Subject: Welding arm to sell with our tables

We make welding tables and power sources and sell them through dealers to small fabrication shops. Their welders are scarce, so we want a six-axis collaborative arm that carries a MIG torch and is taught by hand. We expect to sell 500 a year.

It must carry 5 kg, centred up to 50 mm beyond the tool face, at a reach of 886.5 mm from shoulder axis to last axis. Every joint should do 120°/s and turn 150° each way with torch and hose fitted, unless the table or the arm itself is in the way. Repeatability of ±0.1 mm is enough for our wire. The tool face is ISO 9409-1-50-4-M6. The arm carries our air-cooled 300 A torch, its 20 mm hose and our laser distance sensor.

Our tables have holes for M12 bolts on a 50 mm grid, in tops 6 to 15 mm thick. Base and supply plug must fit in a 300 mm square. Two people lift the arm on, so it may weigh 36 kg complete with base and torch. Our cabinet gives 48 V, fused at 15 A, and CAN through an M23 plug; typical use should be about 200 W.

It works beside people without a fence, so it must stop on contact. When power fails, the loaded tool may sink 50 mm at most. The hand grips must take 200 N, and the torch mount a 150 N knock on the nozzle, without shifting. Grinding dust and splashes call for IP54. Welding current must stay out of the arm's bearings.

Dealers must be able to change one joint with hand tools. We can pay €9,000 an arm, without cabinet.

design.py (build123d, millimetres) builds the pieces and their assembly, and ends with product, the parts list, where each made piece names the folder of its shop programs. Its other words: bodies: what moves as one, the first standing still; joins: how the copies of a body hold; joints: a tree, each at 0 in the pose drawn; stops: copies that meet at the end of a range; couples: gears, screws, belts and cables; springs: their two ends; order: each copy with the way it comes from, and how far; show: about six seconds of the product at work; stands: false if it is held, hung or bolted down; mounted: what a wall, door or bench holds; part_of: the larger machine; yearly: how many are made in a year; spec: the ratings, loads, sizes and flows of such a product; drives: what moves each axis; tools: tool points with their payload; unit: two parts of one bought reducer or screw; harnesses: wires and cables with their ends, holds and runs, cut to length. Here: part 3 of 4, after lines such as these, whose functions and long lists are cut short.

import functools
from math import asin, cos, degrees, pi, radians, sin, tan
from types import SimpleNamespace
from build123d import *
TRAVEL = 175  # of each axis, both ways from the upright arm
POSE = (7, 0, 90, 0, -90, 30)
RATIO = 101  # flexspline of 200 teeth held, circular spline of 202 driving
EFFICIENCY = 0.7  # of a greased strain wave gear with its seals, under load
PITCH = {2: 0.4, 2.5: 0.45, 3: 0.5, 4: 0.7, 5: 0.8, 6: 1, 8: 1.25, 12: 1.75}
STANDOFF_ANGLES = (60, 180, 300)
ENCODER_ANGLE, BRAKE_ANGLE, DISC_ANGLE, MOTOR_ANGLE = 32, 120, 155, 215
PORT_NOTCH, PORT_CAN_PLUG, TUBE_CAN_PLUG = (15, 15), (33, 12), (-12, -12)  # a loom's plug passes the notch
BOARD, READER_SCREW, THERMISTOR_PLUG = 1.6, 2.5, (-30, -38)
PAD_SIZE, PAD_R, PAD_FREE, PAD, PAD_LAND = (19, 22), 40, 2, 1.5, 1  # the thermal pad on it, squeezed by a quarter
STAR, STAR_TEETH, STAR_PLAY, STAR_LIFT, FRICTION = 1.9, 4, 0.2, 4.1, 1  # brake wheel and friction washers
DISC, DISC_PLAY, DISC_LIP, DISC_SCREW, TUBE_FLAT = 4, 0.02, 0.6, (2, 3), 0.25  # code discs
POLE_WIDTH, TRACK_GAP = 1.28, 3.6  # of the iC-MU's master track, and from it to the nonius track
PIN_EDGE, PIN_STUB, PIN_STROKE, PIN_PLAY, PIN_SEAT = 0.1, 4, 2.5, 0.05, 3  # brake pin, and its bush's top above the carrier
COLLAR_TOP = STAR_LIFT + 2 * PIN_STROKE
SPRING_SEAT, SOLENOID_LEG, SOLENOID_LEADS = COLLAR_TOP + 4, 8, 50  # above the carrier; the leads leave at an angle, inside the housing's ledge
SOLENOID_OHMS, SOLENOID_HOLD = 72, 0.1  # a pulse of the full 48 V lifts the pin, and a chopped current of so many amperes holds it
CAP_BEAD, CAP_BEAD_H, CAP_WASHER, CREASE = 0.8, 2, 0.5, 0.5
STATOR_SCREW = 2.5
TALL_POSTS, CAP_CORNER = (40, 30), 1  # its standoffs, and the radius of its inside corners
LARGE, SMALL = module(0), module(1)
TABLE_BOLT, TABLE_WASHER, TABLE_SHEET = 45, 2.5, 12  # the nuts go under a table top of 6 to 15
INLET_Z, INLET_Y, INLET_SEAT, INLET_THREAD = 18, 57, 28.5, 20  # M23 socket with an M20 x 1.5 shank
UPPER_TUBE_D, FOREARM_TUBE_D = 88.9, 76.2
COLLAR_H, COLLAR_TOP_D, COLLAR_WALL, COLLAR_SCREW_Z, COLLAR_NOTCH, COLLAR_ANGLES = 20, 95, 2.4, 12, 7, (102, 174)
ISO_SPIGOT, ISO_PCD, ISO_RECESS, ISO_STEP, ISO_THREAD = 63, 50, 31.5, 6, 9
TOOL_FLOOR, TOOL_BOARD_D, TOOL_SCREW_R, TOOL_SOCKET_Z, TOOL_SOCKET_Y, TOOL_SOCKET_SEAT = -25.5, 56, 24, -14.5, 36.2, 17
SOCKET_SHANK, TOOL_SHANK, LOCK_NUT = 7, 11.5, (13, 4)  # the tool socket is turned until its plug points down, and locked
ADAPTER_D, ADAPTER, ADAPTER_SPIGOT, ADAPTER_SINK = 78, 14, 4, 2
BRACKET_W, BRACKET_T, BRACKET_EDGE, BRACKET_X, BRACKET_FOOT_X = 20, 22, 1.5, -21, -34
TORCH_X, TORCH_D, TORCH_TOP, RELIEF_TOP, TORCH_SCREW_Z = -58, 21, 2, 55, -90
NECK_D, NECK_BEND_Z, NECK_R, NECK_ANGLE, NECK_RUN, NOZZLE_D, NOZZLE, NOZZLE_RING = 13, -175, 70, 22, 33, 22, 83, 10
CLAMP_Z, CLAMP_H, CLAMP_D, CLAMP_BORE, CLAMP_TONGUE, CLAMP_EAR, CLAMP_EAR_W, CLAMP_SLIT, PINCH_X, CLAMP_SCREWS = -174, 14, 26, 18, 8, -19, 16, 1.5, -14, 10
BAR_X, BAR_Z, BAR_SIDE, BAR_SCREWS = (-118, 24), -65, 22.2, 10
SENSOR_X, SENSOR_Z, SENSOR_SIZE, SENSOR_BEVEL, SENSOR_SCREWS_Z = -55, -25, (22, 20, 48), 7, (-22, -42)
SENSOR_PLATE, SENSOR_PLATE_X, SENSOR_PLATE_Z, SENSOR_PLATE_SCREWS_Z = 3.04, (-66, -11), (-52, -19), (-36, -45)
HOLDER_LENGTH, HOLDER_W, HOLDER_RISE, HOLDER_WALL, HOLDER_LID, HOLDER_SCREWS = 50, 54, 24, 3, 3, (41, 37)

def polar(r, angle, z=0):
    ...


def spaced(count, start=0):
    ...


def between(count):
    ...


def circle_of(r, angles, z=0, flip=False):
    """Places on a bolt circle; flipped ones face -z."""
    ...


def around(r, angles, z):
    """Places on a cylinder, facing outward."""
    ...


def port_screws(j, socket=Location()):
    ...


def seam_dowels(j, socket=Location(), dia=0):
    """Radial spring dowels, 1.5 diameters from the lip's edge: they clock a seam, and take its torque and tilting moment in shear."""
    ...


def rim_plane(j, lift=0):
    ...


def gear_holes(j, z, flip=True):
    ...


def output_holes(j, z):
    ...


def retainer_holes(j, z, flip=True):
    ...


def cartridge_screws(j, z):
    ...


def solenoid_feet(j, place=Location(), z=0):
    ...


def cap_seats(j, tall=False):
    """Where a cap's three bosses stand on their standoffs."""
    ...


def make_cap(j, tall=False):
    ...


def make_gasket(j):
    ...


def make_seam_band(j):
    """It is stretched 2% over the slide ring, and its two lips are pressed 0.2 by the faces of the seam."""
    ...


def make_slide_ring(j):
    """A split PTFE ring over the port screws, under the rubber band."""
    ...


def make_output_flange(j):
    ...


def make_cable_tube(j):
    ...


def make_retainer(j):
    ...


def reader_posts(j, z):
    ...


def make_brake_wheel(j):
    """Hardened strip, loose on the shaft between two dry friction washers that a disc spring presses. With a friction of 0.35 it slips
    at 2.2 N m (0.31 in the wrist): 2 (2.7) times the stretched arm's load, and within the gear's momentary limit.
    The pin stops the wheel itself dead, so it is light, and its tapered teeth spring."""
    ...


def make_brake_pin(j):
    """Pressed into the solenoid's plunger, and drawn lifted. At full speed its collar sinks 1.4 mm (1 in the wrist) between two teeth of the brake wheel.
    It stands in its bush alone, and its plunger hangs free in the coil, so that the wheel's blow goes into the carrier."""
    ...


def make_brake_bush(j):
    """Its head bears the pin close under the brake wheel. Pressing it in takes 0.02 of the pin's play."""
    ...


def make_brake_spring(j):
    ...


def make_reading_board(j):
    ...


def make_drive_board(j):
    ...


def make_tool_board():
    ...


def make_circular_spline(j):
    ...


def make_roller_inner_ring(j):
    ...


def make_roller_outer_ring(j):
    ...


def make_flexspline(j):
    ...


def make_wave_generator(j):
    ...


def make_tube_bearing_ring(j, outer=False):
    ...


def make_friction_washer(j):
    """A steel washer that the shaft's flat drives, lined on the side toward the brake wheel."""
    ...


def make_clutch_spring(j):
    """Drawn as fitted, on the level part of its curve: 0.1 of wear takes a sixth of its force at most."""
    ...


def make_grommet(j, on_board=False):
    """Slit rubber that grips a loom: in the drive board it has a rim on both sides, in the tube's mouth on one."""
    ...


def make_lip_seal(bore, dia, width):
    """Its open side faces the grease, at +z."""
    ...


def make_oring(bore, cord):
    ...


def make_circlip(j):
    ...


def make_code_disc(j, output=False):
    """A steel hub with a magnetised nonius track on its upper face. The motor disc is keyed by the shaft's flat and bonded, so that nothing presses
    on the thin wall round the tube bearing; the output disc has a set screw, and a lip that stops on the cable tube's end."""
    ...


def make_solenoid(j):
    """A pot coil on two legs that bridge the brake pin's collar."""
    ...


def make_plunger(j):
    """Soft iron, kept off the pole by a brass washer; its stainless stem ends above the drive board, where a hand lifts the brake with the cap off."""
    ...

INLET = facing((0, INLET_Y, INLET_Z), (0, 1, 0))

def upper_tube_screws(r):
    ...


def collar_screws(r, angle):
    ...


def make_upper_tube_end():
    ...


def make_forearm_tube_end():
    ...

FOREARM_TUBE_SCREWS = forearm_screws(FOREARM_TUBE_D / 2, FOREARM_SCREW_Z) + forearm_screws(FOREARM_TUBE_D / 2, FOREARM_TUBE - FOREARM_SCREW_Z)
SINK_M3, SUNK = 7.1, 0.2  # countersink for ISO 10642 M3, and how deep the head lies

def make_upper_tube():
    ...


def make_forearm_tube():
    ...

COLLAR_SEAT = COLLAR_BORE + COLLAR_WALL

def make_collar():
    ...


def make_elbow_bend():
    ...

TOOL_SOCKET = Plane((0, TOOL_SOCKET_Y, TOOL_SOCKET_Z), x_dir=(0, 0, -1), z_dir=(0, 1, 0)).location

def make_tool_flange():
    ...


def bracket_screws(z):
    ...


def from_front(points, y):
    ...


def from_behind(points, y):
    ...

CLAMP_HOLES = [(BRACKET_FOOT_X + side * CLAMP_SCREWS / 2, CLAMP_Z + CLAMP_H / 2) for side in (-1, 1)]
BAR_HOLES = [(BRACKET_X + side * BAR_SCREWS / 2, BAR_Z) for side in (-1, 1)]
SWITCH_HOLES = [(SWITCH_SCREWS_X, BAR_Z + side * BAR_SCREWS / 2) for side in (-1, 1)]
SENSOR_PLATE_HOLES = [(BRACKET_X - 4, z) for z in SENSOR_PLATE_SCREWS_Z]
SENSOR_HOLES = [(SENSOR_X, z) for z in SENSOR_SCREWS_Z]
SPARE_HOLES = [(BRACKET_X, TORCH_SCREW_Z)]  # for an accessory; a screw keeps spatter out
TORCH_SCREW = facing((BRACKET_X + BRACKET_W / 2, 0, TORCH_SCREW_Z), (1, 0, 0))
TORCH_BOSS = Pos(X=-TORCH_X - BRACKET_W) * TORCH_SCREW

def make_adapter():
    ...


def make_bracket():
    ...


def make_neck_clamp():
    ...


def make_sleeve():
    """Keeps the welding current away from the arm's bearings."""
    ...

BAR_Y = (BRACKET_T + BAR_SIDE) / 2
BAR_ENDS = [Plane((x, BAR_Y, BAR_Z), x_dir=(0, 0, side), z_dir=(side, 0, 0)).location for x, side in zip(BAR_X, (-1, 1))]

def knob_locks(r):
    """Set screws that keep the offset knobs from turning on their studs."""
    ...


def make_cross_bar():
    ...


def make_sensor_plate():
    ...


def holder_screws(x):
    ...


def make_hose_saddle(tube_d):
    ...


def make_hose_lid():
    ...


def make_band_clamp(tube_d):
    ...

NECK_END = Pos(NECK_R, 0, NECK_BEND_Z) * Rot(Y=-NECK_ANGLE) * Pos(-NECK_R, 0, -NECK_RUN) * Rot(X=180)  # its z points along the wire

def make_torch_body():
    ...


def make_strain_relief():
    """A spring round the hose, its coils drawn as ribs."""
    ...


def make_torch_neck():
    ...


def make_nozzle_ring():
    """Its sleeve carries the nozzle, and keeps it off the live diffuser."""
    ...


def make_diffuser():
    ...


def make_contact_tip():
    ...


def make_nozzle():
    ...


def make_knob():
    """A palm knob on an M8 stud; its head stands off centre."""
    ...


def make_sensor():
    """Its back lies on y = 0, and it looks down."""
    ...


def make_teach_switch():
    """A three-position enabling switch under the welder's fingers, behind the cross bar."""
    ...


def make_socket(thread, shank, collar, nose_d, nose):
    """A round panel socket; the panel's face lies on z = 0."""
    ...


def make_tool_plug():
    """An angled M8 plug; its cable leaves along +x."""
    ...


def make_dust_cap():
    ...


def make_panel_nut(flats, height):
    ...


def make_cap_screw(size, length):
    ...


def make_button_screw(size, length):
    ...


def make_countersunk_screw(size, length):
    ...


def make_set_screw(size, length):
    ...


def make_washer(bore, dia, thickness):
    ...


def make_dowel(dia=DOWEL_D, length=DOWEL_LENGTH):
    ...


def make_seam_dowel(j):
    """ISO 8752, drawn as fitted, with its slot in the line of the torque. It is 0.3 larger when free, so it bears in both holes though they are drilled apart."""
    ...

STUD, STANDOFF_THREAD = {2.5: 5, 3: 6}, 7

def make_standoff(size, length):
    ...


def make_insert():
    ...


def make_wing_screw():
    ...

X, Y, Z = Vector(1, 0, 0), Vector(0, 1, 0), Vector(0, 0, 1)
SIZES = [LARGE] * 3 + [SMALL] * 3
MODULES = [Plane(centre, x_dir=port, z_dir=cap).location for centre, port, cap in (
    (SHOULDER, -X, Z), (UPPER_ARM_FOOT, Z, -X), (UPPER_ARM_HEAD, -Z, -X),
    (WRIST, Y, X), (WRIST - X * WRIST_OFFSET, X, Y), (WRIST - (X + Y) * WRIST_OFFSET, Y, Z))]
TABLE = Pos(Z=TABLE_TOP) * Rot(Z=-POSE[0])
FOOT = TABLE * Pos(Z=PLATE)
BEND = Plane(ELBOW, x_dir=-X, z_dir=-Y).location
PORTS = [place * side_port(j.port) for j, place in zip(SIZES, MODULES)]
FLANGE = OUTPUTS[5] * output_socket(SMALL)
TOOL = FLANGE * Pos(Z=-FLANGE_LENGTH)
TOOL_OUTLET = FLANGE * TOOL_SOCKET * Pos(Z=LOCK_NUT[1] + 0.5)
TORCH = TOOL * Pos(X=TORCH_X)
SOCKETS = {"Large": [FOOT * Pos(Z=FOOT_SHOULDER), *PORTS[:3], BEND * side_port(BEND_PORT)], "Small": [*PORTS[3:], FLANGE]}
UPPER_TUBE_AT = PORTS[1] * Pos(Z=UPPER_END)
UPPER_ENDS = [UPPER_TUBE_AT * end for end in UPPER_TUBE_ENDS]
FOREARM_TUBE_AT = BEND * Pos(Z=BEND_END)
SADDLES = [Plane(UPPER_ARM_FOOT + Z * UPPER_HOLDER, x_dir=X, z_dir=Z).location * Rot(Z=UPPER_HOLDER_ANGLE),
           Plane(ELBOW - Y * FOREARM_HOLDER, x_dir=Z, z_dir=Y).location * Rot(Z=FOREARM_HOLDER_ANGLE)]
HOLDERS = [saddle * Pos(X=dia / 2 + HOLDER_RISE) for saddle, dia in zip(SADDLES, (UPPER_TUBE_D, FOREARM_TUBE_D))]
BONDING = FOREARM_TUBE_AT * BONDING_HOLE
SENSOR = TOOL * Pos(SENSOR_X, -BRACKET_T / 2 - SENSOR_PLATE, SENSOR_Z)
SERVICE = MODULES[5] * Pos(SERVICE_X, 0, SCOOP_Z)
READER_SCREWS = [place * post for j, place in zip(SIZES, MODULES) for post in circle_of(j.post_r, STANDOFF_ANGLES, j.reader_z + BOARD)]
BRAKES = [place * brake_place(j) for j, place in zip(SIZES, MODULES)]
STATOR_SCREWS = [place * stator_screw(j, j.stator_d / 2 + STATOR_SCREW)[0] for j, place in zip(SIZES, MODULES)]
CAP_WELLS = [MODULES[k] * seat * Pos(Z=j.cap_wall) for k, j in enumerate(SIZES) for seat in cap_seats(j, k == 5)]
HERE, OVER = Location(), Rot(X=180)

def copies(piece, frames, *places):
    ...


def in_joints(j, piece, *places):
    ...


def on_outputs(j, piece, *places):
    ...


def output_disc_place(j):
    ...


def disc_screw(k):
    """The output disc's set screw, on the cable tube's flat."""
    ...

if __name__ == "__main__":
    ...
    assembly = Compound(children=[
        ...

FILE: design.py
        *in_joints(SMALL, make_retainer(SMALL), Pos(Z=SMALL.retainer_z)),  # Small retainer
        *in_joints(SMALL, make_cap_screw(*SMALL.retainer_screw), *retainer_holes(SMALL, SMALL.plate_z)),  # Small retainer screw
        *in_joints(SMALL, make_cap_screw(*SMALL.cartridge_screw), *cartridge_screws(SMALL, SMALL.plate_z + SMALL.cartridge_sink)),  # Small cartridge screw
        *in_joints(SMALL, make_dowel(*SMALL.stack_dowel), Pos(SMALL.gear_pcd / 2, 0, SMALL.brim_z + 0.5)),  # Small cartridge dowel
        *in_joints(SMALL, make_brake_wheel(SMALL), Pos(Z=SMALL.star_z)),  # Small brake wheel
        *in_joints(SMALL, make_friction_washer(SMALL), Pos(Z=SMALL.clutch_z), Pos(Z=SMALL.clutch_spring_z) * OVER),  # Small friction washer
        *in_joints(SMALL, make_clutch_spring(SMALL), Pos(Z=SMALL.clutch_spring_z)),  # Small disc spring
        *in_joints(SMALL, make_code_disc(SMALL), Pos(Z=SMALL.motor_disc_z)),  # Small motor code disc
        *in_joints(SMALL, make_code_disc(SMALL, output=True), output_disc_place(SMALL)),  # Small output code disc
        *in_joints(SMALL, make_tube_bearing_ring(SMALL), Pos(Z=SMALL.tube_bearing_z)),  # Small tube bearing inner ring
        *in_joints(SMALL, make_tube_bearing_ring(SMALL, outer=True), Pos(Z=SMALL.tube_bearing_z)),  # Small tube bearing outer ring
        *in_joints(SMALL, make_standoff(READER_SCREW, SMALL.reader_post), *reader_posts(SMALL, SMALL.post_z)),  # Small reader standoff
        *in_joints(SMALL, make_reading_board(SMALL), Pos(Z=SMALL.reader_z)),  # Small reading board
        *in_joints(SMALL, make_oring(SMALL.rear_oring, SMALL.cord), Pos(Z=SMALL.plate_z - 0.4 * SMALL.cord)),  # Small rear O-ring
        *in_joints(SMALL, make_flexspline(SMALL)),  # Small flexspline
        *in_joints(SMALL, make_wave_generator(SMALL)),  # Small wave generator
        *in_joints(SMALL, make_roller_outer_ring(SMALL)),  # Small crossed roller outer ring
        *on_outputs(SMALL, make_roller_inner_ring(SMALL)),  # Small crossed roller inner ring
        *on_outputs(SMALL, make_circular_spline(SMALL)),  # Small circular spline
        *in_joints(SMALL, make_cap_screw(SMALL.screw, SMALL.gear_screw), *gear_holes(SMALL, SMALL.gear_head_z)),  # Small gear screw
        *in_joints(SMALL, make_circlip(SMALL), Pos(Z=SMALL.cam_z - SMALL.clip), Pos(Z=SMALL.rear_clip_z)),  # Small circlip
        *on_outputs(SMALL, make_output_flange(SMALL)),  # Small output flange
        *in_joints(SMALL, make_cable_tube(SMALL), Rot(Z=DISC_ANGLE)),  # Small cable tube
        *on_outputs(SMALL, make_lip_seal(SMALL.tip_d, SMALL.tip_seal_d, SMALL.seal_w), Pos(Z=SMALL.tip_seal_z)),  # Small output seal
        *on_outputs(SMALL, make_oring(SMALL.front_oring, SMALL.cord), Pos(Z=-SMALL.nose - 0.4 * SMALL.cord)),  # Small front O-ring
        *on_outputs(SMALL, make_cap_screw(SMALL.screw, SMALL.output_screw), *output_holes(SMALL, SMALL.output_head_z)),  # Small output screw
        *in_joints(SMALL, make_standoff(SMALL.pillar, SMALL.pillar_h), *circle_of(SMALL.pillar_r, STANDOFF_ANGLES, SMALL.pillar_z)),  # Small board standoff
        *in_joints(SMALL, make_drive_board(SMALL), Pos(Z=SMALL.board_z)),  # Small drive board
        *in_joints(SMALL, make_grommet(SMALL, on_board=True), Pos(Z=SMALL.board_z + BOARD)),  # Small board grommet
        *on_outputs(SMALL, make_grommet(SMALL), Pos(Z=SMALL.face_z) * OVER),  # Small tube grommet
        *in_joints(SMALL, make_gasket(SMALL), rim_plane(SMALL).location),  # Small gasket
        *copies(make_button_screw(SMALL.screw, SMALL.port_screw), SOCKETS["Small"], *port_screws(SMALL)),  # Small port screw
        *copies(make_seam_dowel(SMALL), SOCKETS["Small"], *seam_dowels(SMALL)),  # Small seam dowel
        *copies(make_slide_ring(SMALL), SOCKETS["Small"], Pos(Z=0.1)),  # Small slide ring
        *copies(make_seam_band(SMALL), SOCKETS["Small"]),  # Small seam band
        *copies(make_set_screw(STATOR_SCREW, STATOR_SCREW), STATOR_SCREWS),  # Stator set screw
        *copies(make_brake_bush(LARGE), BRAKES[:3]),  # Large brake bush
        *copies(make_brake_pin(LARGE), BRAKES[:3]),  # Large brake pin
        *copies(make_brake_spring(LARGE), BRAKES[:3], Pos(Z=COLLAR_TOP)),  # Large brake spring
        *copies(make_solenoid(LARGE), BRAKES[:3]),  # Large brake solenoid
        *copies(make_plunger(LARGE), BRAKES[:3]),  # Large brake plunger
        *copies(make_brake_bush(SMALL), BRAKES[3:]),  # Brake bush
        *copies(make_brake_pin(SMALL), BRAKES[3:]),  # Brake pin
        *copies(make_brake_spring(SMALL), BRAKES[3:], Pos(Z=COLLAR_TOP)),  # Brake spring
        *copies(make_solenoid(SMALL), BRAKES[3:]),  # Brake solenoid
        *copies(make_plunger(SMALL), BRAKES[3:]),  # Brake plunger
        *copies(make_cap_screw(2, 12), [foot for j, place in zip(SIZES, BRAKES) for foot in solenoid_feet(j, place, SOLENOID_LEG)]),  # Solenoid screw
        *copies(make_set_screw(*DISC_SCREW), [disc_screw(k) for k in range(6)]),  # Disc set screw
        *copies(make_cap_screw(READER_SCREW, 6), READER_SCREWS),  # Reader screw
        *in_joints(LARGE, make_standoff(LARGE.pillar, LARGE.post_h), *circle_of(LARGE.pillar_r, STANDOFF_ANGLES, LARGE.board_z + BOARD)),  # Large cap standoff
        *in_joints(LARGE, make_cap(LARGE)),  # Large cap
        *copies(make_washer(3.2, 7, CAP_WASHER), CAP_WELLS[:9]),  # Large cap washer
        *copies(make_cap_screw(LARGE.pillar, 8), CAP_WELLS[:9], Pos(Z=CAP_WASHER)),  # Large cap screw
        *copies(make_standoff(SMALL.pillar, SMALL.post_h), MODULES[3:5], *circle_of(SMALL.pillar_r, STANDOFF_ANGLES, SMALL.board_z + BOARD)),  # Small cap standoff
        *copies(make_cap(SMALL), MODULES[3:5]),  # Small cap
        *copies(make_standoff(SMALL.pillar, TALL_POSTS[0]), MODULES[5:], *circle_of(SMALL.pillar_r, STANDOFF_ANGLES, SMALL.board_z + BOARD)),  # Tall cap standoff
        *copies(make_standoff(SMALL.pillar, TALL_POSTS[1]), MODULES[5:], *[seat * Pos(Z=-TALL_POSTS[1]) for seat in cap_seats(SMALL, True)[::2]]),  # Tall cap top standoff
        MODULES[5] * make_cap(SMALL, tall=True),  # Tall cap-1
        *copies(make_washer(2.7, 6, CAP_WASHER), CAP_WELLS[9:]),  # Small cap washer
        *copies(make_cap_screw(SMALL.pillar, 6), CAP_WELLS[9:], Pos(Z=CAP_WASHER)),  # Small cap screw
        SERVICE * make_socket(8, SOCKET_SHANK, 11, 8, 7),  # Service socket-1
        SERVICE * Pos(Z=-SMALL.cap_wall) * OVER * make_panel_nut(10, 2.5),  # Service socket nut-1
        SERVICE * Pos(Z=4) * make_dust_cap(),  # Dust cap-1
        UPPER_TUBE_AT * make_upper_tube(),  # Upper arm tube-1
        *copies(make_upper_tube_end(), UPPER_ENDS),  # Upper arm end
        *copies(make_button_screw(4, 10), UPPER_ENDS, *upper_tube_screws(UPPER_TUBE_D / 2)),  # Upper arm screw
        *copies(make_collar(), [end * Rot(Z=angle) for end, angle in zip(UPPER_ENDS, COLLAR_ANGLES)], Pos(Z=LARGE.seam)),  # Collar
        *copies(make_button_screw(3, 10), [end * place for end, angle in zip(UPPER_ENDS, COLLAR_ANGLES) for place in collar_screws(COLLAR_SEAT, angle)]),  # Collar screw
        BEND * make_elbow_bend(),  # Elbow bend-1
        FOREARM_TUBE_AT * make_forearm_tube(),  # Forearm tube-1
        PORTS[3] * make_forearm_tube_end(),  # Forearm end-1
        *copies(make_countersunk_screw(3, 8), [FOREARM_TUBE_AT], *[place * Pos(Z=-SUNK) for place in FOREARM_TUBE_SCREWS]),  # Forearm screw
        BONDING * make_button_screw(4, 10),  # Bonding screw-1
        FLANGE * make_tool_flange(),  # Tool flange-1
        FLANGE * Pos(Z=TOOL_FLOOR) * make_tool_board(),  # Tool board-1
        *copies(make_cap_screw(READER_SCREW, 6), [FLANGE], *circle_of(TOOL_SCREW_R, (90, 270), TOOL_FLOOR + BOARD)),  # Tool board screw
        TOOL_OUTLET * make_socket(8, TOOL_SHANK, 11, 8, 7),  # Tool socket-1
        FLANGE * TOOL_SOCKET * make_panel_nut(*LOCK_NUT),  # Tool socket nut-1
        TOOL_OUTLET * Pos(Z=4) * make_tool_plug(),  # Tool plug-1
        TOOL * make_adapter(),  # Adapter-1
        *copies(make_cap_screw(6, 20), [TOOL], *circle_of(ISO_PCD / 2, between(4), ADAPTER_SINK - ADAPTER, flip=True)),  # Adapter screw
        TOOL * make_bracket(),  # Torch bracket-1
        *copies(make_cap_screw(5, 16), [TOOL], *bracket_screws(-6)),  # Bracket screw
        TORCH * Pos(Z=CLAMP_Z) * make_neck_clamp(),  # Neck clamp-1
        *copies(make_cap_screw(4, 16), [TOOL], *from_front(CLAMP_HOLES, -BRACKET_T / 2 - CLAMP_TONGUE),
                *from_front([(TORCH_X + PINCH_X, CLAMP_Z + CLAMP_H / 2)], -CLAMP_EAR_W / 2)),  # Clamp screw
        TORCH * Pos(Z=CLAMP_Z) * make_sleeve(),  # Insulating sleeve-1
        TORCH * make_torch_body(),  # Torch body-1
        TOOL * TORCH_SCREW * make_button_screw(5, 30),  # Torch screw-1
        *copies(make_button_screw(5, 6), [TOOL], *from_front(SPARE_HOLES, -BRACKET_T / 2)),  # Accessory screw
        TORCH * make_strain_relief(),  # Strain relief-1
        TORCH * make_torch_neck(),  # Torch neck-1
        TORCH * NECK_END * make_nozzle_ring(),  # Nozzle insulator-1
        TORCH * NECK_END * make_diffuser(),  # Gas diffuser-1
        TORCH * NECK_END * make_contact_tip(),  # Contact tip-1
        TORCH * NECK_END * make_nozzle(),  # Gas nozzle-1
        TOOL * make_cross_bar(),  # Cross bar-1
        *copies(make_cap_screw(5, 35), [TOOL], *from_behind(BAR_HOLES, BAR_Y + BAR_SIDE / 2)),  # Bar screw
        *copies(make_knob(), [TOOL], *BAR_ENDS),  # Guiding knob
        *copies(make_set_screw(4, 8), [TOOL], *knob_locks(12)),  # Knob set screw
        TOOL * make_teach_switch(),  # Teach switch-1
        *copies(make_cap_screw(4, 30), [TOOL], *from_front(SWITCH_HOLES, BRACKET_T / 2)),  # Switch screw
        TOOL * Plane.XZ.offset(BRACKET_T / 2).location * make_sensor_plate(),  # Sensor plate-1
        *copies(make_button_screw(4, 10), [TOOL], *from_front(SENSOR_PLATE_HOLES, -BRACKET_T / 2 - SENSOR_PLATE)),  # Sensor plate screw
        SENSOR * make_sensor(),  # Laser sensor-1
        *copies(make_countersunk_screw(3, 8), [TOOL], *from_behind(SENSOR_HOLES, -BRACKET_T / 2 - SUNK)),  # Sensor screw
        SADDLES[0] * make_hose_saddle(UPPER_TUBE_D),  # Upper arm saddle-1
        SADDLES[1] * make_hose_saddle(FOREARM_TUBE_D),  # Forearm saddle-1
        SADDLES[0] * OVER * make_band_clamp(UPPER_TUBE_D),  # Upper arm band clamp-1
        SADDLES[1] * make_band_clamp(FOREARM_TUBE_D),  # Forearm band clamp-1
        *copies(make_insert(), HOLDERS, *holder_screws(0)),  # Saddle insert
        *copies(make_hose_lid(), HOLDERS),  # Hose lid
        *copies(make_cap_screw(4, 12), HOLDERS, *holder_screws(HOLDER_LID))[:-1],  # Lid screw
        HOLDERS[1] * holder_screws(HOLDER_LID)[-1] * make_wing_screw(),  # Wing screw-1
    ])


# ================================================================ the product: pieces
ORANGE, BLACK = "#ff8a1e paint", "#1d1d1f plastic"
LINKS = ["base", "shoulder", "upper arm", "forearm", "wrist 1", "wrist 2", "flange"]
HOUSED_IN, OUTPUT_ON = (1, 2, 2, 3, 4, 5), (0, 1, 3, 4, 5, 6)  # the links that carry each module's housing and its output
# Rated and peak are the gear's limits for average and for repeated torque. Through the gear's losses they ask 1.98 and 2.89 N m
# of the large motor (13.2 and 19.2 A rms), and 0.2 and 0.48 N m of the small one (2.1 and 5.1 A); kt is in N m an ampere.
LARGE_DATA = dict(rated=140, peak=204, speed=150, motor="2.4 N m, peak 6.7 N m, 48 V, 2600 rpm", kt=0.15, wave="for bearing 6004, 41.6 x 35 x 0.5, 75 N", clutch=190, pull=2,
                  grams=dict(stator=291, windings=170, rotor=191, flex=130, cam=130, outer=450, inner=370, spline=180, ball=12, disc=60, wave=1.4, clip=2.8,
                             tube_ball=2, friction=3, clutch=2, grommet=1.4, dowel=0.33, stop=1.1, solenoid=19, plunger=3.7))
SMALL_DATA = dict(rated=14, peak=34, speed=180, motor="0.42 N m, peak 1.2 N m, 48 V, 3800 rpm", kt=0.095, wave="for bearing 6000, 25.6 x 21.4 x 0.3, 40 N", clutch=42, pull=0.7,
                  grams=dict(stator=69, windings=43, rotor=49, flex=38, cam=26, outer=150, inner=115, spline=42, ball=4, disc=15, wave=0.4, clip=0.8,
                             tube_ball=0.5, friction=1.8, clutch=0.8, grommet=0.3, dowel=0.14, stop=0.3, solenoid=10, plunger=1.4))
DATA = {"Large": LARGE_DATA, "Small": SMALL_DATA}


def motor_amps(j, rating):
    return round(DATA[j.name][rating] / (RATIO * EFFICIENCY * DATA[j.name]["kt"]), 1)


def point(frame, *local):
    return [round(v, 3) for v in (frame * Pos(*(local or (0, 0, 0)))).position]


def way(frame, *local):
    return [round(v, 6) for v in (frame * Pos(*(local or (0, 0, 1)))).position - frame.position]


def made(name, material, finish, **more):
    return {name: {"folder": name.lower().replace(" ", "_"), "material": material, "finish": finish, **more}}


def bought(name, sold_as, material, finish, grams, *threads, **more):
    return {name: {"bought": sold_as, "material": material, "finish": finish, "grams": grams, **({"threads": list(threads)} if threads else {}), **more}}


def standard(name, sold_as, **more):
    return {name: {"bought": sold_as, **more}}


def thread(place, size, length, male=False, pitch=None):
    """A thread that runs from a place along its -z."""
    return {"male": male, "d": size, "pitch": pitch or PITCH[size], "from": point(place), "to": point(place, 0, 0, -length)}


def standoff(name, size, length):
    return bought(name, f"male-female hexagon standoff M{size} x {length} + {STUD[size]}, brass", "brass", "brass", round(0.065 * size * length, 1),
                  thread(HERE, size, STUD[size], True), thread(Pos(Z=length), size, STANDOFF_THREAD))


def module_pieces(j):
    n, data = j.name, DATA[j.name]
    grams = data["grams"]
    motor = f"frameless torque motor {j.stator_d} x {j.stack}, bore {j.rotor_bore}, {data['motor']}, {data['kt']} N m/A, 10k thermistor in the winding"
    gear = f"strain wave reducer, high-torque hat unit {j.frame} with crossed roller bearing, {RATIO} to 1, peak {data['peak']} N m"
    bearing = f"thin section ball bearing {j.bearing}, shielded, greased for life, {j.shaft_d} x {j.bearing_d} x {j.bearing_w}"
    tube_bearing = f"thin section ball bearing {j.tube_bearing}, shielded, {j.tube_journal} x {j.tube_bearing_d} x {j.tube_bearing_w}"
    disc = f"magnetic encoder disc {j.disc_d}, nonius, {j.pole_pairs} pole pairs of {POLE_WIDTH}"
    solenoid = (f"pull solenoid {j.solenoid_d} x {j.solenoid_top - COLLAR_TOP - 0.5:.0f} on legs, soft iron plunger with anti-remanence washer and stem, "
                f"{SOLENOID_OHMS} ohm, 1.5 W without end, {data['pull']} N at {PIN_STROKE} mm on a 48 V pulse of 0.1 s")
    return (made(f"{n} housing", "aluminium A356", ORANGE)  # all castings are treated to T6 before they are machined
            | made(f"{n} cap", "PC-ABS", BLACK)
            | made(f"{n} gasket", "foam", "black rubber") | made(f"{n} seam band", "rubber NBR", "black rubber")
            | made(f"{n} slide ring", "PTFE", "black plastic", flexible=True)
            | made(f"{n} carrier", "aluminium 6061-T6", "aluminium") | made(f"{n} front plate", "aluminium 6061-T6", "aluminium")
            | made(f"{n} output flange", "aluminium 7075-T6", "aluminium") | made(f"{n} cable tube", "stainless steel 304", "stainless steel")
            | made(f"{n} shaft", "alloy steel 42CrMo4", "steel") | made(f"{n} retainer", "stainless steel 304", "stainless steel")
            | made(f"{n} brake wheel", "spring steel", "bright steel") | made(f"{j.brake} bush", "phosphor bronze", "bronze")
            | made(f"{j.brake} pin", "alloy steel 42CrMo4", "steel") | made(f"{j.brake} spring", "spring steel", "steel")
            | bought(f"{j.brake} solenoid", solenoid, "steel", "zinc steel", grams["solenoid"]) | bought(f"{j.brake} plunger", solenoid, "soft iron", "nickel", grams["plunger"])
            | made(f"{n} drive board", "FR4", "green") | made(f"{n} reading board", "FR4", "green")
            | bought(f"{n} stator", motor, "laminated silicon steel", "steel", grams["stator"])
            | bought(f"{n} windings", motor, "copper, potted", "copper", grams["windings"])
            | bought(f"{n} rotor", motor, "steel ring with neodymium magnets", "nickel", grams["rotor"])
            | bought(f"{n} flexspline", gear, "alloy steel", "bright steel", grams["flex"])
            | bought(f"{n} wave generator", gear, "bearing steel", "bright steel", grams["cam"])
            | bought(f"{n} circular spline", gear, "ductile iron", "grey steel", grams["spline"])
            | bought(f"{n} crossed roller outer ring", gear, "bearing steel", "bright steel", grams["outer"])
            | bought(f"{n} crossed roller inner ring", gear, "bearing steel", "bright steel", grams["inner"],
                     *[thread(place, j.screw, j.output_thread + 1) for place in output_holes(j, j.race_z)])
            | bought(f"{n} bearing inner ring", bearing, "bearing steel", "bright steel", grams["ball"])
            | bought(f"{n} bearing outer ring", bearing, "bearing steel", "bright steel", grams["ball"])
            | bought(f"{n} wave washer", f"wave spring washer {data['wave']}", "spring steel", "bright steel", grams["wave"], flexible=True)
            | bought(f"{n} shaft seal", f"rotary shaft seal {j.shaft_d} x {j.seal_d} x {j.seal_w}, nbr", "rubber", "black rubber", 2)
            | bought(f"{n} output seal", f"rotary shaft seal {j.tip_d} x {j.tip_seal_d} x {j.seal_w}, nbr", "rubber", "black rubber", 2)
            | bought(f"{n} circlip", f"shaft circlip DIN 471 {j.hub_d} x {j.clip}", "spring steel", "blackened steel", grams["clip"], flexible=True)
            | bought(f"{n} retaining ring", f"spiral retaining ring for a {j.shaft_d} shaft, light duty, {j.stop_ring[1]} thick", "spring steel", "bright steel",
                     grams["stop"], flexible=True)
            | bought(f"{n} friction washer", f"clutch friction washer {j.friction_d} x {j.hub_d} x {FRICTION}, steel with a dry lining, flatted bore", "steel",
                     "dark grey steel", grams["friction"])
            | bought(f"{n} disc spring", f"bearing preload disc spring for a {j.hub_d} shaft, {j.clutch_sheet} thick, {j.clutch_free} free, "
                     f"{data['clutch']} N at {j.clutch_fitted}", "spring steel", "blackened steel", grams["clutch"], flexible=True)
            | bought(f"{n} tube bearing inner ring", tube_bearing, "bearing steel", "bright steel", grams["tube_ball"])
            | bought(f"{n} tube bearing outer ring", tube_bearing, "bearing steel", "bright steel", grams["tube_ball"])
            | bought(f"{n} motor code disc", f"{disc}, flatted bore {j.hub_d}", "steel", "dark grey steel", grams["disc"])
            | bought(f"{n} output code disc", f"{disc}, bore {j.tube_journal}, absolute 19 bit", "steel", "dark grey steel", grams["disc"],
                     thread(around(j.disc_d / 2, [0], DISC / 2)[0], DISC_SCREW[0], (j.disc_d - j.tube_journal) / 2))
            | bought(f"{n} board grommet", f"slit rubber grommet for a {j.tube_bore:.1f} hole in {BOARD} sheet, bore {j.loom_d}", "rubber", "black rubber", grams["grommet"])
            | bought(f"{n} tube grommet", f"slit rubber plug grommet for a {j.tube_bore:.1f} tube, bore {j.loom_d}", "rubber", "black rubber", grams["grommet"])
            | bought(f"{n} seam dowel", "slotted spring pin ISO 8752 {} x {}, heavy duty".format(*j.seam_dowel), "spring steel", "oiled spring steel", grams["dowel"], flexible=True)
            | standard(f"{n} cartridge screw", "ISO4762 M{}x{}".format(*j.cartridge_screw)) | standard(f"{n} cartridge dowel", "ISO2338 {}x{}".format(*j.stack_dowel))
            | standoff(f"{n} reader standoff", READER_SCREW, j.reader_post)
            | standoff(f"{n} board standoff", j.pillar, j.pillar_h) | standoff(f"{n} cap standoff", j.pillar, j.post_h)
            | standard(f"{n} cap washer", f"NYLON M{j.pillar}", finish=BLACK)
            | standard(f"{n} front O-ring", f"ORING {j.front_oring}x{j.cord}") | standard(f"{n} rear O-ring", f"ORING {j.rear_oring}x{j.cord}")
            | standard(f"{n} gear screw", f"ISO4762 M{j.screw}x{j.gear_screw}") | standard(f"{n} output screw", f"ISO4762 M{j.screw}x{j.output_screw}")
            | standard(f"{n} port screw", f"ISO7380 M{j.screw}x{j.port_screw}") | standard(f"{n} retainer screw", "ISO4762 M{}x{}".format(*j.retainer_screw)))


TORCH_UNIT = "air-cooled MIG machine torch body, 300 A, with its hose spring"
NECK_THREAD = Pos(Z=NOZZLE_RING + 8)
M8_NOSE = thread(Pos(Z=10), 8, 7, True, 1)

PIECES = (module_pieces(LARGE) | module_pieces(SMALL)
          | made("Table plate", "mild steel S235", "#141414 paint") | made("Foot", "aluminium A356", "#141414 paint")
          | made("Upper arm tube", "aluminium 6061-T6", ORANGE) | made("Upper arm end", "aluminium 6061-T6", "aluminium")
          | made("Collar", "PC-ABS", BLACK) | made("Elbow bend", "aluminium A356", ORANGE)
          | made("Forearm tube", "aluminium 6061-T6", ORANGE) | made("Forearm end", "aluminium 6061-T6", ORANGE)
          | made("Tall cap", "PC-ABS", BLACK) | made("Tool flange", "aluminium 6061-T6", "black anodised") | made("Tool board", "FR4", "green")
          | made("Adapter", "aluminium 6061-T6", "aluminium") | made("Torch bracket", "aluminium 6061-T6", "aluminium")
          | made("Neck clamp", "aluminium 6061-T6", "aluminium") | made("Insulating sleeve", "phenolic laminate", "#d6d8c8 plastic")
          | made("Cross bar", "aluminium 6061-T6", "black anodised") | made("Sensor plate", "aluminium 5052-H32", "aluminium")
          | made("Upper arm saddle", "PC-ABS", BLACK) | made("Forearm saddle", "PC-ABS", BLACK) | made("Hose lid", "PC-ABS", BLACK)
          | bought("Thermal pad", "soft insulating thermal gap pad {} x {} x {}, 3 W/m K, adhesive on one side".format(*PAD_SIZE, PAD_FREE), "silicone", "grey rubber", 2)
          | standoff("Tall cap standoff", SMALL.pillar, TALL_POSTS[0]) | standoff("Tall cap top standoff", SMALL.pillar, TALL_POSTS[1])
          | bought("Inlet socket", "circular connector M23, 6 pins, panel, M20 shank, 28 A", "brass", "nickel", 45,
                   thread(HERE, INLET_THREAD, 7, True, 1.5), thread(Pos(Z=21), 23, 12, True, 1))
          | bought("Inlet plug", "circular cable plug M23, 6 pins, straight, 28 A", "brass", "nickel", 110, thread(OVER, 23, 12, pitch=1))
          | bought("Tool socket", "circular connector M8, 8 pins, panel, positionable, 30 V, 1.5 A", "brass", "nickel", 7, thread(HERE, 8, TOOL_SHANK, True, 1), M8_NOSE)
          | bought("Tool socket nut", "lock nut M8 x 1, {} across flats, {} thick".format(*LOCK_NUT), "brass", "nickel", 3.5, thread(OVER, 8, LOCK_NUT[1], pitch=1))
          | bought("Tool plug", "circular cable plug M8, 8 pins, angled, 30 V, 1.5 A", "TPU", BLACK, 8, thread(OVER, 8, 6, pitch=1))
          | bought("Service socket", "circular connector M8, 4 pins, panel, 30 V, 3 A", "brass", "nickel", 6, thread(HERE, 8, SOCKET_SHANK, True, 1), M8_NOSE)
          | bought("Service socket nut", "panel nut M8 x 1", "brass", "nickel", 1, thread(OVER, 8, 2.5, pitch=1))
          | bought("Tie mount", "adhesive cable tie mount 16 x 16", "PA6", "white plastic", 1)
          | bought("Dust cap", "screw cap for an M8 connector", "PA6", BLACK, 1, thread(OVER, 8, 6, pitch=1))
          | bought("Torch body", TORCH_UNIT, "PA6-GF30", BLACK, 260, thread(TORCH_BOSS, 5, 12)) | bought("Strain relief", TORCH_UNIT, "spring steel", "blackened steel", 30)
          | bought("Torch neck", "MIG swan neck, 22 degrees, 300 A", "copper", "chrome", 110, thread(NECK_END * NECK_THREAD, NECK_D, 8, True, 1))
          | bought("Nozzle insulator", "MIG nozzle insulator", "bakelite", "#4a4038 plastic", 6)
          | bought("Gas diffuser", "MIG gas diffuser for M6 tips", "brass", "brass", 35,
                   thread(Pos(Z=NOZZLE_RING + 42), 6, 9), thread(NECK_THREAD, NECK_D, 8, pitch=1))
          | bought("Contact tip", "MIG contact tip M6, 1.0 mm", "copper", "copper", 12, thread(Pos(Z=NOZZLE_RING + 42), 6, 7, True))
          | bought("Gas nozzle", "MIG gas nozzle, conical, push fit", "copper", "copper", 65)
          | bought("Guiding knob", "offset palm knob 80 with an M8 stud", "PA6", BLACK, 95, thread(HERE, 8, 10, True))
          | bought("Teach switch", "three-position enabling switch in a box, 24 V, 1 A", "PA6", BLACK, 70,
                   *[thread(place, 4, 10) for place in from_front(SWITCH_HOLES, BAR_Y + BAR_SIDE / 2)])
          | bought("Laser sensor", "laser distance sensor, 24 V, 1.5 W, 0 to 10 V", "PBT", "#3f8fd8 plastic", 45,
                   *[thread(place, 3, 7) for place in from_behind([(0, z - SENSOR_Z) for z in SENSOR_SCREWS_Z], 0)])
          | bought("Upper arm band clamp", "worm-drive hose clip 80 to 100, 12 wide", "stainless steel", "stainless steel", 30, flexible=True)
          | bought("Forearm band clamp", "worm-drive hose clip 70 to 90, 12 wide", "stainless steel", "stainless steel", 28, flexible=True)
          | bought("Wing screw", "wing screw M4 x 12 with a plastic head", "steel", "#d0203a plastic", 5, thread(HERE, 4, 12, True))
          | standard("Table bolt", f"ISO4017 M12x{TABLE_BOLT}") | standard("Table nut", "ISO4032 M12") | standard("Table washer", "ISO7089 M12") | standard("Dowel", "ISO2338 6x12")
          | standard("Foot screw", "ISO4762 M8x30", finish="stainless steel") | standard("Foot washer", "ISO7089 M8")
          | standard("Earth screw", "ISO4762 M4x6") | standard("Earth washer", "DIN137 M4") | standard("Stator set screw", "ISO4026 M2.5x2.5")
          | standard("Solenoid screw", "ISO4762 M2x12") | standard("Disc set screw", "ISO4026 M{}x{}".format(*DISC_SCREW)) | standard("Reader screw", "ISO4762 M2.5x6")
          | standard("Large cap screw", "ISO4762 M3x8", finish="blackened steel") | standard("Small cap screw", "ISO4762 M2.5x6", finish="blackened steel")
          | standard("Large board screw", "ISO4762 M3x8") | standard("Upper arm screw", "ISO7380 M4x10") | standard("Collar screw", "ISO7380 M3x10", finish="blackened steel")
          | standard("Forearm screw", "ISO10642 M3x8") | standard("Bonding screw", "ISO7380 M4x10") | standard("Tool board screw", "ISO4762 M2.5x6")
          | standard("Adapter screw", "ISO4762 M6x20") | standard("Bracket screw", "ISO4762 M5x16") | standard("Clamp screw", "ISO4762 M4x16", finish="zinc steel")
          | standard("Torch screw", "ISO7380 M5x30", finish="zinc steel") | standard("Accessory screw", "ISO7380 M5x6", finish="zinc steel") | standard("Knob set screw", "ISO4026 M4x8")
          | standard("Bar screw", "ISO4762 M5x35") | standard("Switch screw", "ISO4762 M4x30", finish="stainless steel") | standard("Sensor plate screw", "ISO7380 M4x10")
          | standard("Sensor screw", "ISO10642 M3x8") | standard("Saddle insert", "INSERT M4x8") | standard("Lid screw", "ISO4762 M4x12", finish="stainless steel"))


# ================================================================ the product: bodies, joins and motion
def some(name, count, lot=0):
    """The names of one lot of copies."""
    return [f"{name}-{lot * count + i + 1}" for i in range(count)]


def parts(k, name, count=1):
    """The copies of a sized piece in module k."""
    return some(f"{SIZES[k].name} {name}", count, k % 3)


def part(k, name):
    return parts(k, name)[0]


def each(k, *names):
    return [part(k, name) for name in names]


def brake(k, name):
    return f"{SIZES[k].brake} {name}-{k % 3 + 1}"


def if_large(k, *items):
    """What only J1 to J3 have."""
    return items if SIZES[k] is LARGE else ()


def seam(j, number):
    return [*some(f"{j.name} port screw", j.port_screws, number), *some(f"{j.name} seam dowel", len(j.dowel_angles), number),
            f"{j.name} slide ring-{number + 1}", f"{j.name} seam band-{number + 1}"]


def cap_of(k):
    return "Tall cap-1" if k == 5 else part(k, "cap")


def cap_standoffs(k):
    return some("Tall cap standoff", 3) if k == 5 else parts(k, "cap standoff", 3)


def housed(k):
    return [*each(k, "housing", "carrier", "stator", "windings", "wave washer", "front plate", "shaft seal", "retainer", "reading board", "rear O-ring",
                  "flexspline", "crossed roller outer ring", "drive board", "gasket", "cartridge dowel", "board grommet"), cap_of(k), *cap_standoffs(k),
            *parts(k, "bearing outer ring", 2), *parts(k, "retainer screw", 3), *parts(k, "gear screw", SIZES[k].gear_screws),
            *parts(k, "board standoff", 3), *parts(k, "cap washer", 3), *parts(k, "cap screw", 3),
            f"Stator set screw-{k + 1}", brake(k, "solenoid"), brake(k, "spring"), brake(k, "bush"), *if_large(k, f"Thermal pad-{k + 1}", part(k, "board screw")),
            *some("Solenoid screw", 2, k), *parts(k, "cartridge screw", 2), *parts(k, "reader standoff", 3), *some("Reader screw", 3, k)]


def driven(k):
    return [*each(k, "crossed roller inner ring", "circular spline", "output flange", "cable tube", "output seal", "front O-ring", "output code disc",
                  "tube bearing inner ring", "tube grommet"), *parts(k, "output screw", SIZES[k].port_screws), f"Disc set screw-{k + 1}"]


def spinning(k):
    return [*each(k, "shaft", "rotor", "wave generator", "disc spring", "motor code disc", "tube bearing outer ring", "retaining ring"),
            *parts(k, "bearing inner ring", 2), *parts(k, "circlip", 2), *parts(k, "friction washer", 2)]


LINK_PIECES = [
    ["Table plate-1", *some("Table bolt", 4), *some("Table washer", 8), *some("Table nut", 4), *some("Dowel", 2), "Foot-1", *some("Foot screw", 4), *some("Foot washer", 4),
     "Earth screw-1", "Earth washer-1", "Tie mount-1", "Inlet socket-1", "Inlet plug-1", *seam(LARGE, 0)],
    seam(LARGE, 1),
    ["Upper arm tube-1", *some("Upper arm end", 2), *some("Upper arm screw", 8), *some("Collar", 2), *some("Collar screw", 4), *seam(LARGE, 2), *seam(LARGE, 3),
     "Upper arm saddle-1", "Upper arm band clamp-1", "Hose lid-1", *some("Saddle insert", 4), *some("Lid screw", 4)],
    ["Elbow bend-1", "Forearm tube-1", "Forearm end-1", *some("Forearm screw", 4), "Bonding screw-1", *seam(LARGE, 4), *seam(SMALL, 0),
     "Forearm saddle-1", "Forearm band clamp-1", "Hose lid-2", *some("Saddle insert", 4, 1), *some("Lid screw", 7)[4:], "Wing screw-1"],
    seam(SMALL, 1),
    [*seam(SMALL, 2), *some("Tall cap top standoff", 2), "Service socket-1", "Service socket nut-1", "Dust cap-1"],
    [*seam(SMALL, 3), "Tool flange-1", "Tool board-1", *some("Tool board screw", 2), "Tool socket-1", "Tool socket nut-1", "Tool plug-1", "Adapter-1", "Dowel-3",
     *some("Adapter screw", 4), "Torch bracket-1", *some("Bracket screw", 2), "Neck clamp-1", *some("Clamp screw", 3), "Insulating sleeve-1",
     "Torch body-1", "Torch screw-1", "Accessory screw-1", "Strain relief-1", "Torch neck-1", "Nozzle insulator-1", "Gas diffuser-1", "Contact tip-1", "Gas nozzle-1", "Cross bar-1",
     *some("Bar screw", 2), *some("Guiding knob", 2), *some("Knob set screw", 2), "Teach switch-1", *some("Switch screw", 2), "Sensor plate-1", *some("Sensor plate screw", 2),
     "Laser sensor-1", *some("Sensor screw", 2)]]
AXES = range(6)
BODIES = {link: [*LINK_PIECES[n], *[copy for k in AXES if HOUSED_IN[k] == n for copy in housed(k)],
                 *[copy for k in AXES if OUTPUT_ON[k] == n for copy in driven(k)]] for n, link in enumerate(LINKS)}
BODIES |= {f"rotor {k + 1}": spinning(k) for k in AXES} | {f"brake pin {k + 1}": [brake(k, "pin"), brake(k, "plunger")] for k in AXES}
BODIES |= {f"brake wheel {k + 1}": each(k, "brake wheel") for k in AXES}


def module_joins(k):
    return [[*each(k, "stator", "carrier"), "press"], [*each(k, "rotor", "shaft"), "glue"], [*each(k, "cable tube", "output flange"), "press"],
            [*each(k, "tube bearing outer ring", "shaft"), "press"], [*each(k, "cartridge dowel", "front plate"), "press"],
            [brake(k, "pin"), brake(k, "plunger"), "press"], [*each(k, "tube grommet", "cable tube"), "press"],
            [*each(k, "motor code disc", "shaft"), "glue"],  # medium retaining compound, which a puller parts
            [brake(k, "bush"), part(k, "carrier"), "press"], *if_large(k, [f"Thermal pad-{k + 1}", part(k, "housing"), "glue"]),
            [*each(k, "shaft seal", "front plate"), "press"], [*each(k, "output seal", "output flange"), "press"],
            *[[race, part(k, "shaft"), "press"] for race in parts(k, "bearing inner ring", 2)]]


SPIGOTS = {"Large": [part(0, "output flange"), part(1, "output flange"), *some("Upper arm end", 2), part(2, "output flange")],
           "Small": ["Forearm end-1", *some("Small output flange", 3)]}  # what enters each of the sockets
# Screws are of class 10.9 unless stainless. In metal they take medium thread locker, which also seals those that pass a wall; earth screws stay dry.
JOINS = [*[join for k in AXES for join in module_joins(k)],
         *[[dowel, spigot, "press"] for j in (LARGE, SMALL) for n, spigot in enumerate(SPIGOTS[j.name]) for dowel in some(f"{j.name} seam dowel", len(j.dowel_angles), n)],
         ["Tie mount-1", "Foot-1", "glue"],
         ["Dowel-1", "Table plate-1", "press"], ["Dowel-2", "Table plate-1", "press"], ["Dowel-3", "Adapter-1", "press"],
         ["Torch bracket-1", "Adapter-1", "glue"], ["Cross bar-1", "Torch bracket-1", "glue"],  # steel-filled epoxy, on the flanks only; heat parts it
         *[[end, "Upper arm tube-1", "glue"] for end in some("Upper arm end", 2)],
         ["Elbow bend-1", "Forearm tube-1", "glue"], ["Forearm end-1", "Forearm tube-1", "glue"],
         ["Neck clamp-1", "Insulating sleeve-1", "clamp"], ["Insulating sleeve-1", "Torch neck-1", "press"], ["Gas nozzle-1", "Nozzle insulator-1", "press"],
         ["Torch neck-1", "Torch body-1", "press"],  # a spigot that the body's own screws clamp
         ["Nozzle insulator-1", "Torch neck-1", "press"],  # sold fast on the neck, and backed by the diffuser
         *[[f"{link} band clamp-1", f"{link} {piece}-1", "clamp"] for link in ("Upper arm", "Forearm") for piece in ("tube", "saddle")],
         *[[insert, f"{link} saddle-1", "press"] for lot, link in enumerate(("Upper arm", "Forearm")) for insert in some("Saddle insert", 4, lot)]]  # melted in
# The ranges are the arm's own. While the welding hose is on, the tool's settings keep J6 within 120 degrees of straight ahead, clear of J5's housing.
# They also keep J3 above -235, and two controllers watch that limit: further on the hose meets J1's cap, and can be pinched against it before the links touch.
AXIS_WAYS = [Z, X, X, X, Y, -Z]


def module_joints(k):
    axis, centre, housing = list(AXIS_WAYS[k]), point(MODULES[k], 0, 0, SIZES[k].race_z + SIZES[k].race_w / 2), LINKS[HOUSED_IN[k]]
    return [{"name": f"J{k + 1}", "type": "hinge", "on": LINKS[k], "moves": LINKS[k + 1], "at": centre, "axis": axis,
             "range": [-TRAVEL - POSE[k], TRAVEL - POSE[k]]},  # within it the controller keeps the links off each other and off the table
            {"name": f"motor {k + 1}", "type": "hinge", "on": housing, "moves": f"rotor {k + 1}", "at": point(MODULES[k]), "axis": axis},
            {"name": f"clutch {k + 1}", "type": "hinge", "on": f"rotor {k + 1}", "moves": f"brake wheel {k + 1}", "at": point(MODULES[k], 0, 0, SIZES[k].star_z), "axis": axis,
             "holds_by": [parts(k, "friction washer", 2)[1], part(k, "brake wheel")]},
            {"name": f"brake {k + 1}", "type": "slide", "on": housing, "moves": f"brake pin {k + 1}", "at": point(BRAKES[k]), "axis": way(BRAKES[k]),
             "range": [-PIN_STROKE, 0], "holds_by": "load"}]  # the solenoid's pull holds it up, and the spring down


# ================================================================ the product: order of assembly
def put(names, frame, side=1, travel=30):
    """A step that comes along a frame's z, from that side."""
    return {"put": [names] if isinstance(names, str) else names, "from": way(frame, 0, 0, side), "travel": travel}


def screw_in(names, places, travel=20):
    return [put(name, place, 1, travel) for name, place in zip(names, places)]


def group(name, first, *steps):
    return {"group": name, "steps": [{"put": [first] if isinstance(first, str) else first}, *steps]}


def module_steps(k):
    """Builds module k aside: motor cartridge, gear, output, and boards."""
    j, at, n = SIZES[k], MODULES[k], k + 1
    front = lambda names, travel=130: put(names, at, -1, travel)
    rear = lambda names, travel=100: put(names, at, 1, travel)
    bearings = [list(pair) for pair in zip(parts(k, "bearing inner ring", 2), parts(k, "bearing outer ring", 2))]
    (cam_clip, clutch_clip), washers = parts(k, "circlip", 2), parts(k, "friction washer", 2)
    return [
        group(f"front plate {n}", part(k, "front plate"), front(part(k, "shaft seal")), front(part(k, "cartridge dowel"))),
        group(f"rotor set {n}", part(k, "shaft"), rear(each(k, "tube bearing inner ring", "tube bearing outer ring")), front(part(k, "rotor")),
              front(part(k, "retainer")), front(bearings[0]), front(part(k, "retaining ring")), rear(bearings[1]),
              front(f"@front plate {n}"), front(parts(k, "retainer screw", 3))),
        group(f"brake {n}", [brake(k, "solenoid"), brake(k, "plunger")], front(brake(k, "spring")), front(brake(k, "pin"))),
        group(f"cartridge {n}", part(k, "carrier"), rear(brake(k, "bush")), front(each(k, "stator", "windings")), put(f"Stator set screw-{n}", STATOR_SCREWS[k]),
              front(part(k, "wave washer")), front(f"@rotor set {n}"), front(parts(k, "cartridge screw", 2)),
              rear(washers[0]), rear(part(k, "brake wheel")), rear(washers[1]), rear(part(k, "disc spring")), rear(clutch_clip),
              rear(part(k, "motor code disc")), rear(f"@brake {n}"), rear(some("Solenoid screw", 2, k)),
              rear(parts(k, "reader standoff", 3)), rear(part(k, "reading board")), rear(some("Reader screw", 3, k))),
        group(f"gear {n}", each(k, "flexspline", "crossed roller outer ring", "crossed roller inner ring", "circular spline", "wave generator"),
              rear(part(k, "rear O-ring"))),
        group(f"output {n}", part(k, "output flange"), rear(part(k, "output seal")), rear(part(k, "cable tube")), rear(part(k, "front O-ring"), 130)),
        group(f"module {n}", part(k, "housing"), front(f"@cartridge {n}"), front(f"@gear {n}"), front(parts(k, "gear screw", j.gear_screws)),
              front(cam_clip), front(f"@output {n}"), front(parts(k, "output screw", j.port_screws)),
              rear(part(k, "output code disc")), put(f"Disc set screw-{n}", disc_screw(k), 1, j.disc_d / 2), *if_large(k, rear(f"Thermal pad-{n}")),
              rear(parts(k, "board standoff", 3)), rear(part(k, "drive board")), rear(cap_standoffs(k)), *if_large(k, rear(part(k, "board screw"))),
              rear(part(k, "board grommet")), front(part(k, "tube grommet")))]


def fasten_seam(j, number):
    *fasteners, slide, band = seam(j, number)  # the closed band waits on the link before, and is rolled into the seam last
    socket, screws, dowels = SOCKETS[j.name][number], fasteners[:j.port_screws], fasteners[j.port_screws:]
    return [*screw_in(dowels, seam_dowels(j, socket)), *screw_in(screws, port_screws(j, socket)),
            {"put": [slide], "in_place": "wound"}, {"put": [band], "in_place": "opened"}]


def close_cap(k):
    return [put(part(k, "gasket"), MODULES[k], 1, 100), put("@tall cap" if k == 5 else cap_of(k), MODULES[k], 1, 100),
            *[put(parts(k, name, 3), MODULES[k], 1, 50) for name in ("cap washer", "cap screw")]]


def strap_holder(lot, link):
    outward = SADDLES[lot] * Rot(Y=90)
    return [group(f"saddle {lot + 1}", f"{link} saddle-1", put(some("Saddle insert", 4, lot), outward)), put(f"@saddle {lot + 1}", outward),
            {"put": [f"{link} band clamp-1"], "in_place": "threaded"}]


TOOL_FRONT = TOOL * Rot(X=90)
ORDER = [
    {"put": ["Table plate-1"]}, put(some("Table washer", 4), TABLE), put(some("Table bolt", 4), TABLE, 1, 40),
    put(some("Table washer", 4, 1), TABLE, -1), put(some("Table nut", 4), TABLE, -1), put(some("Dowel", 2), TABLE),
    put("Foot-1", TABLE), put(some("Foot washer", 4), TABLE, 1, 50), put(some("Foot screw", 4), TABLE, 1, 80),
    put("Inlet socket-1", FOOT * INLET, 1, 50), put(["Earth washer-1", "Tie mount-1"], TABLE, 1, 60), put("Earth screw-1", TABLE, 1, 60),
    *[step for k in AXES for step in module_steps(k)],
    put("@module 1", MODULES[0]), *fasten_seam(LARGE, 0), put("@module 2", MODULES[1]), *fasten_seam(LARGE, 1),
    group("upper arm", "Upper arm tube-1", *[step for n, end in enumerate(UPPER_ENDS) for step in (
        put(f"Collar-{n + 1}", end, -1), put(f"Upper arm end-{n + 1}", end, -1, 50),
        *[step | {"aside": {f"Collar-{n + 1}": way(end, 0, 0, 40)}}
          for step in screw_in(some("Upper arm screw", 4, n), [end * place for place in upper_tube_screws(1)])],
        *screw_in(some("Collar screw", 2, n), [end * place for place in collar_screws(1, COLLAR_ANGLES[n])]))]),
    put("@upper arm", PORTS[1]), *fasten_seam(LARGE, 2), put("@module 3", PORTS[2], -1), *fasten_seam(LARGE, 3),
    group("forearm", "Elbow bend-1", put("Forearm tube-1", BEND, 1, 40), put("Forearm end-1", BEND, 1, 40),
          *screw_in(some("Forearm screw", 4), [FOREARM_TUBE_AT * place for place in FOREARM_TUBE_SCREWS])),
    put("@forearm", MODULES[2], -1), *fasten_seam(LARGE, 4),
    *[step for k in (3, 4, 5) for step in (put(f"@module {k + 1}", PORTS[k], -1), *fasten_seam(SMALL, k - 3))],
    group("tool socket", "Tool socket-1", put("Tool socket nut-1", TOOL_OUTLET, -1)),
    group("tool flange", "Tool flange-1", put("Tool board-1", FLANGE, 1, 40), put(some("Tool board screw", 2), FLANGE, 1, 40),
          put("@tool socket", TOOL_OUTLET)),
    put("@tool flange", FLANGE, -1), *fasten_seam(SMALL, 3), put(some("Tall cap top standoff", 2), MODULES[5]),
    group("tall cap", "Tall cap-1", put("Service socket-1", SERVICE, 1, 50), put("Service socket nut-1", SERVICE, -1, 70), put("Dust cap-1", SERVICE, 1, 50)),
    *[step for k in AXES for step in close_cap(k)],
    group("sensor", "Sensor plate-1", put("Laser sensor-1", TOOL_FRONT), put(some("Sensor screw", 2), TOOL_FRONT, -1)),
    group("handle", "Cross bar-1", *screw_in(some("Guiding knob", 2), [TOOL * end for end in BAR_ENDS]), put(some("Knob set screw", 2), TOOL_FRONT),
          put("Teach switch-1", TOOL_FRONT, -1, 50), put(some("Switch screw", 2), TOOL_FRONT, 1, 40)),
    group("torch", "Torch neck-1", *[put(name, TORCH * NECK_END, 1, 90) for name in ("Nozzle insulator-1", "Gas diffuser-1", "Contact tip-1", "Gas nozzle-1")],
          put("Insulating sleeve-1", TORCH, 1, 40), put("Neck clamp-1", TORCH, 1, 40), put("Clamp screw-3", TOOL_FRONT),
          put(["Torch body-1", "Strain relief-1"], TORCH)),
    group("bracket", "Adapter-1", put("Dowel-3", TOOL), put("Torch bracket-1", TOOL, -1), put(some("Bracket screw", 2), TOOL)),
    put("@bracket", TOOL, -1), put(some("Adapter screw", 4), TOOL, -1), put("@handle", TOOL_FRONT, -1, 60), put(some("Bar screw", 2), TOOL_FRONT, -1, 40),
    put("@torch", TOOL_FRONT, 1, 80), put(some("Clamp screw", 2), TOOL_FRONT), put("Torch screw-1", TOOL * TORCH_SCREW, 1, 40),
    put("@sensor", TOOL_FRONT, 1, 50), put([*some("Sensor plate screw", 2), "Accessory screw-1"], TOOL_FRONT),
    put("Tool plug-1", TOOL_OUTLET), *strap_holder(0, "Upper arm"), *strap_holder(1, "Forearm"), put("Bonding screw-1", BONDING),
    put("Hose lid-1", HOLDERS[0] * Rot(Y=90)), put(some("Lid screw", 4), HOLDERS[0] * Rot(Y=90)),
    put("Hose lid-2", HOLDERS[1] * Rot(Y=90)), put([*some("Lid screw", 7)[4:], "Wing screw-1"], HOLDERS[1] * Rot(Y=90)),
    put("Inlet plug-1", FOOT * INLET)]


# Rails: 48 V from the cabinet, which has the 15 A fuse and the braking resistor, through the M23 inlet and the looms to every board,
#   and behind a slow 6.3 A fuse in clips on J3's board to the wrist. The controller plans moves within these 720 W, and the wrist's within 6 A rms;
#   its three joints at rated torque and speed take 4.9 A with the tool rail.
#   Each drive board makes 12 V, 1 A (gate drivers), 5 V (encoders) and 3.3 V (controller, CAN); the tool board makes 24 V, 0.8 A and 3.3 V.
# Motor n: three half bridges on its drive board, socket J3, "Motor n leads"; 19.2 A rms at peak torque in the large joints, 5.1 A in the small ones.
# Heat: a thermistor at each bridge, and one in each winding (with "Motor n leads", socket J9, in the wrist J3); a drive stops at 100 C and 120 C.
# Bus: CAN, a twisted pair in every loom, ended in the cabinet and on the tool board. The supply cable's screen ends all round on the M23's shell and the earthed foot.
# Brake n: low-side switch on its drive board, socket J4, "Brake n leads", 48 V; 0.67 A to lift the pin, then chopped to 0.1 A.
# Motor and output encoder n: reading board, "Encoder n lead", socket J5 of the drive board; one SPI bus with a select line for each.
#   On the third joint's board a second controller listens in on that bus, and takes the board off CAN if the forearm folds past its limit.
# Teach switch: two inputs of the tool board, through the M8 tool socket, "Teach switch cable". Laser sensor: 24 V and input AI0 there, "Sensor cable".
# Stop: at the pendant's button, or when a board falls silent, the drives brake, the cabinet's 48 V contactor opens and the springs drop all brake pins.
#   The teach switch only asks for hand guiding; the stop does not depend on it.
POWER, CAN = (("GND", "black"), ("+48V", "red")), (("CANH", "white"), ("CANL", "blue"))
ENCODER_LINES = ("+5V", "GND", "SCK", "MOSI", "MISO", "CS1", "CS2")
TOOL_LINES = ("GND", "+24V", "DI0", "DI1", "DO0", "DO1", "AI0", "AI1")
SERVICE_LINES = ("+3V3", "TX", "GND", "RX")
COLOURS = ("white", "brown", "green", "yellow", "grey", "pink", "blue", "red")  # DIN 47100


def socket_of(k, ref, **more):
    return {"board": part(k, "drive board"), "ref": ref, **more}


def end_on(copy, by, place, **more):
    """An end that leaves a place along its z."""
    return {"on": copy, "by": by, "at": point(place), "out": way(place), "row": way(place, 0, 1, 0), **more}


def round_pins(place, count, r):
    return {str(n + 1): point(place, *polar(r, angle)) for n, angle in enumerate(spaced(count))}


def loop_z(j):
    """The height at which wires cross a drive board."""
    return j.cap_top - j.cap_wall - j.screw


def to_socket(k, angle, plug):
    """Up through a notch in the drive board, and over toward a socket."""
    j = SIZES[k]
    x, y, _ = polar(j.board_r - j.notch / 2, angle)
    return [point(MODULES[k], x, y, j.board_z), point(MODULES[k], (x + plug[0]) / 2, (y + plug[1]) / 2, loop_z(j))]


def through_port(k):
    """From the port through the cable window, and up through the drive board's notch."""
    j = SIZES[k]
    x = j.board_r - PORT_NOTCH[0] / 4
    return [point(MODULES[k], j.port, 0, j.back_z), point(MODULES[k], x, 0, j.reader_z), point(MODULES[k], x, 0, j.board_z)]


def through_holder(n):
    return [point(HOLDERS[n], 0, 0, side * (HOLDER_LENGTH / 2 + 10)) for side in (-1, 0, 1)]


def glued(copy, place):
    """A bead of silicone in the mouth of a tube."""
    return {"by": "glue", "on": copy, "at": point(place), "along": way(place), "after": copy}


def straight(lines, size, a, b, amps):
    return [[net, f"{a}.{n + 1}", f"{b}.{n + 1}", f"{size} {colour}", amps] for n, (net, colour) in enumerate(lines)]


def bus(j):
    """From end a to end b, a power pair and a twisted CAN pair of 120 ohm: in one plug in the wrist, in a plug each on the large joints."""
    size, amps, pair, pair_d, plug, first = ("AWG16", 15, 0.08, 1.5, " CAN", 1) if j is LARGE else ("AWG20", 6, 0.14, 1.7, "", 3)
    cores = [[net, str(pin), str(pin), colour, 0.05] for pin, (net, colour) in enumerate(CAN, first)]
    return {"wires": straight(POWER, f"{size} PTFE flex", "a", "b", amps),
            "cables": [{"kind": f"2x{pair} PTFE twisted pair robot cable", "d": pair_d, "from": f"a{plug}", "to": f"b{plug}", "cores": cores}]}
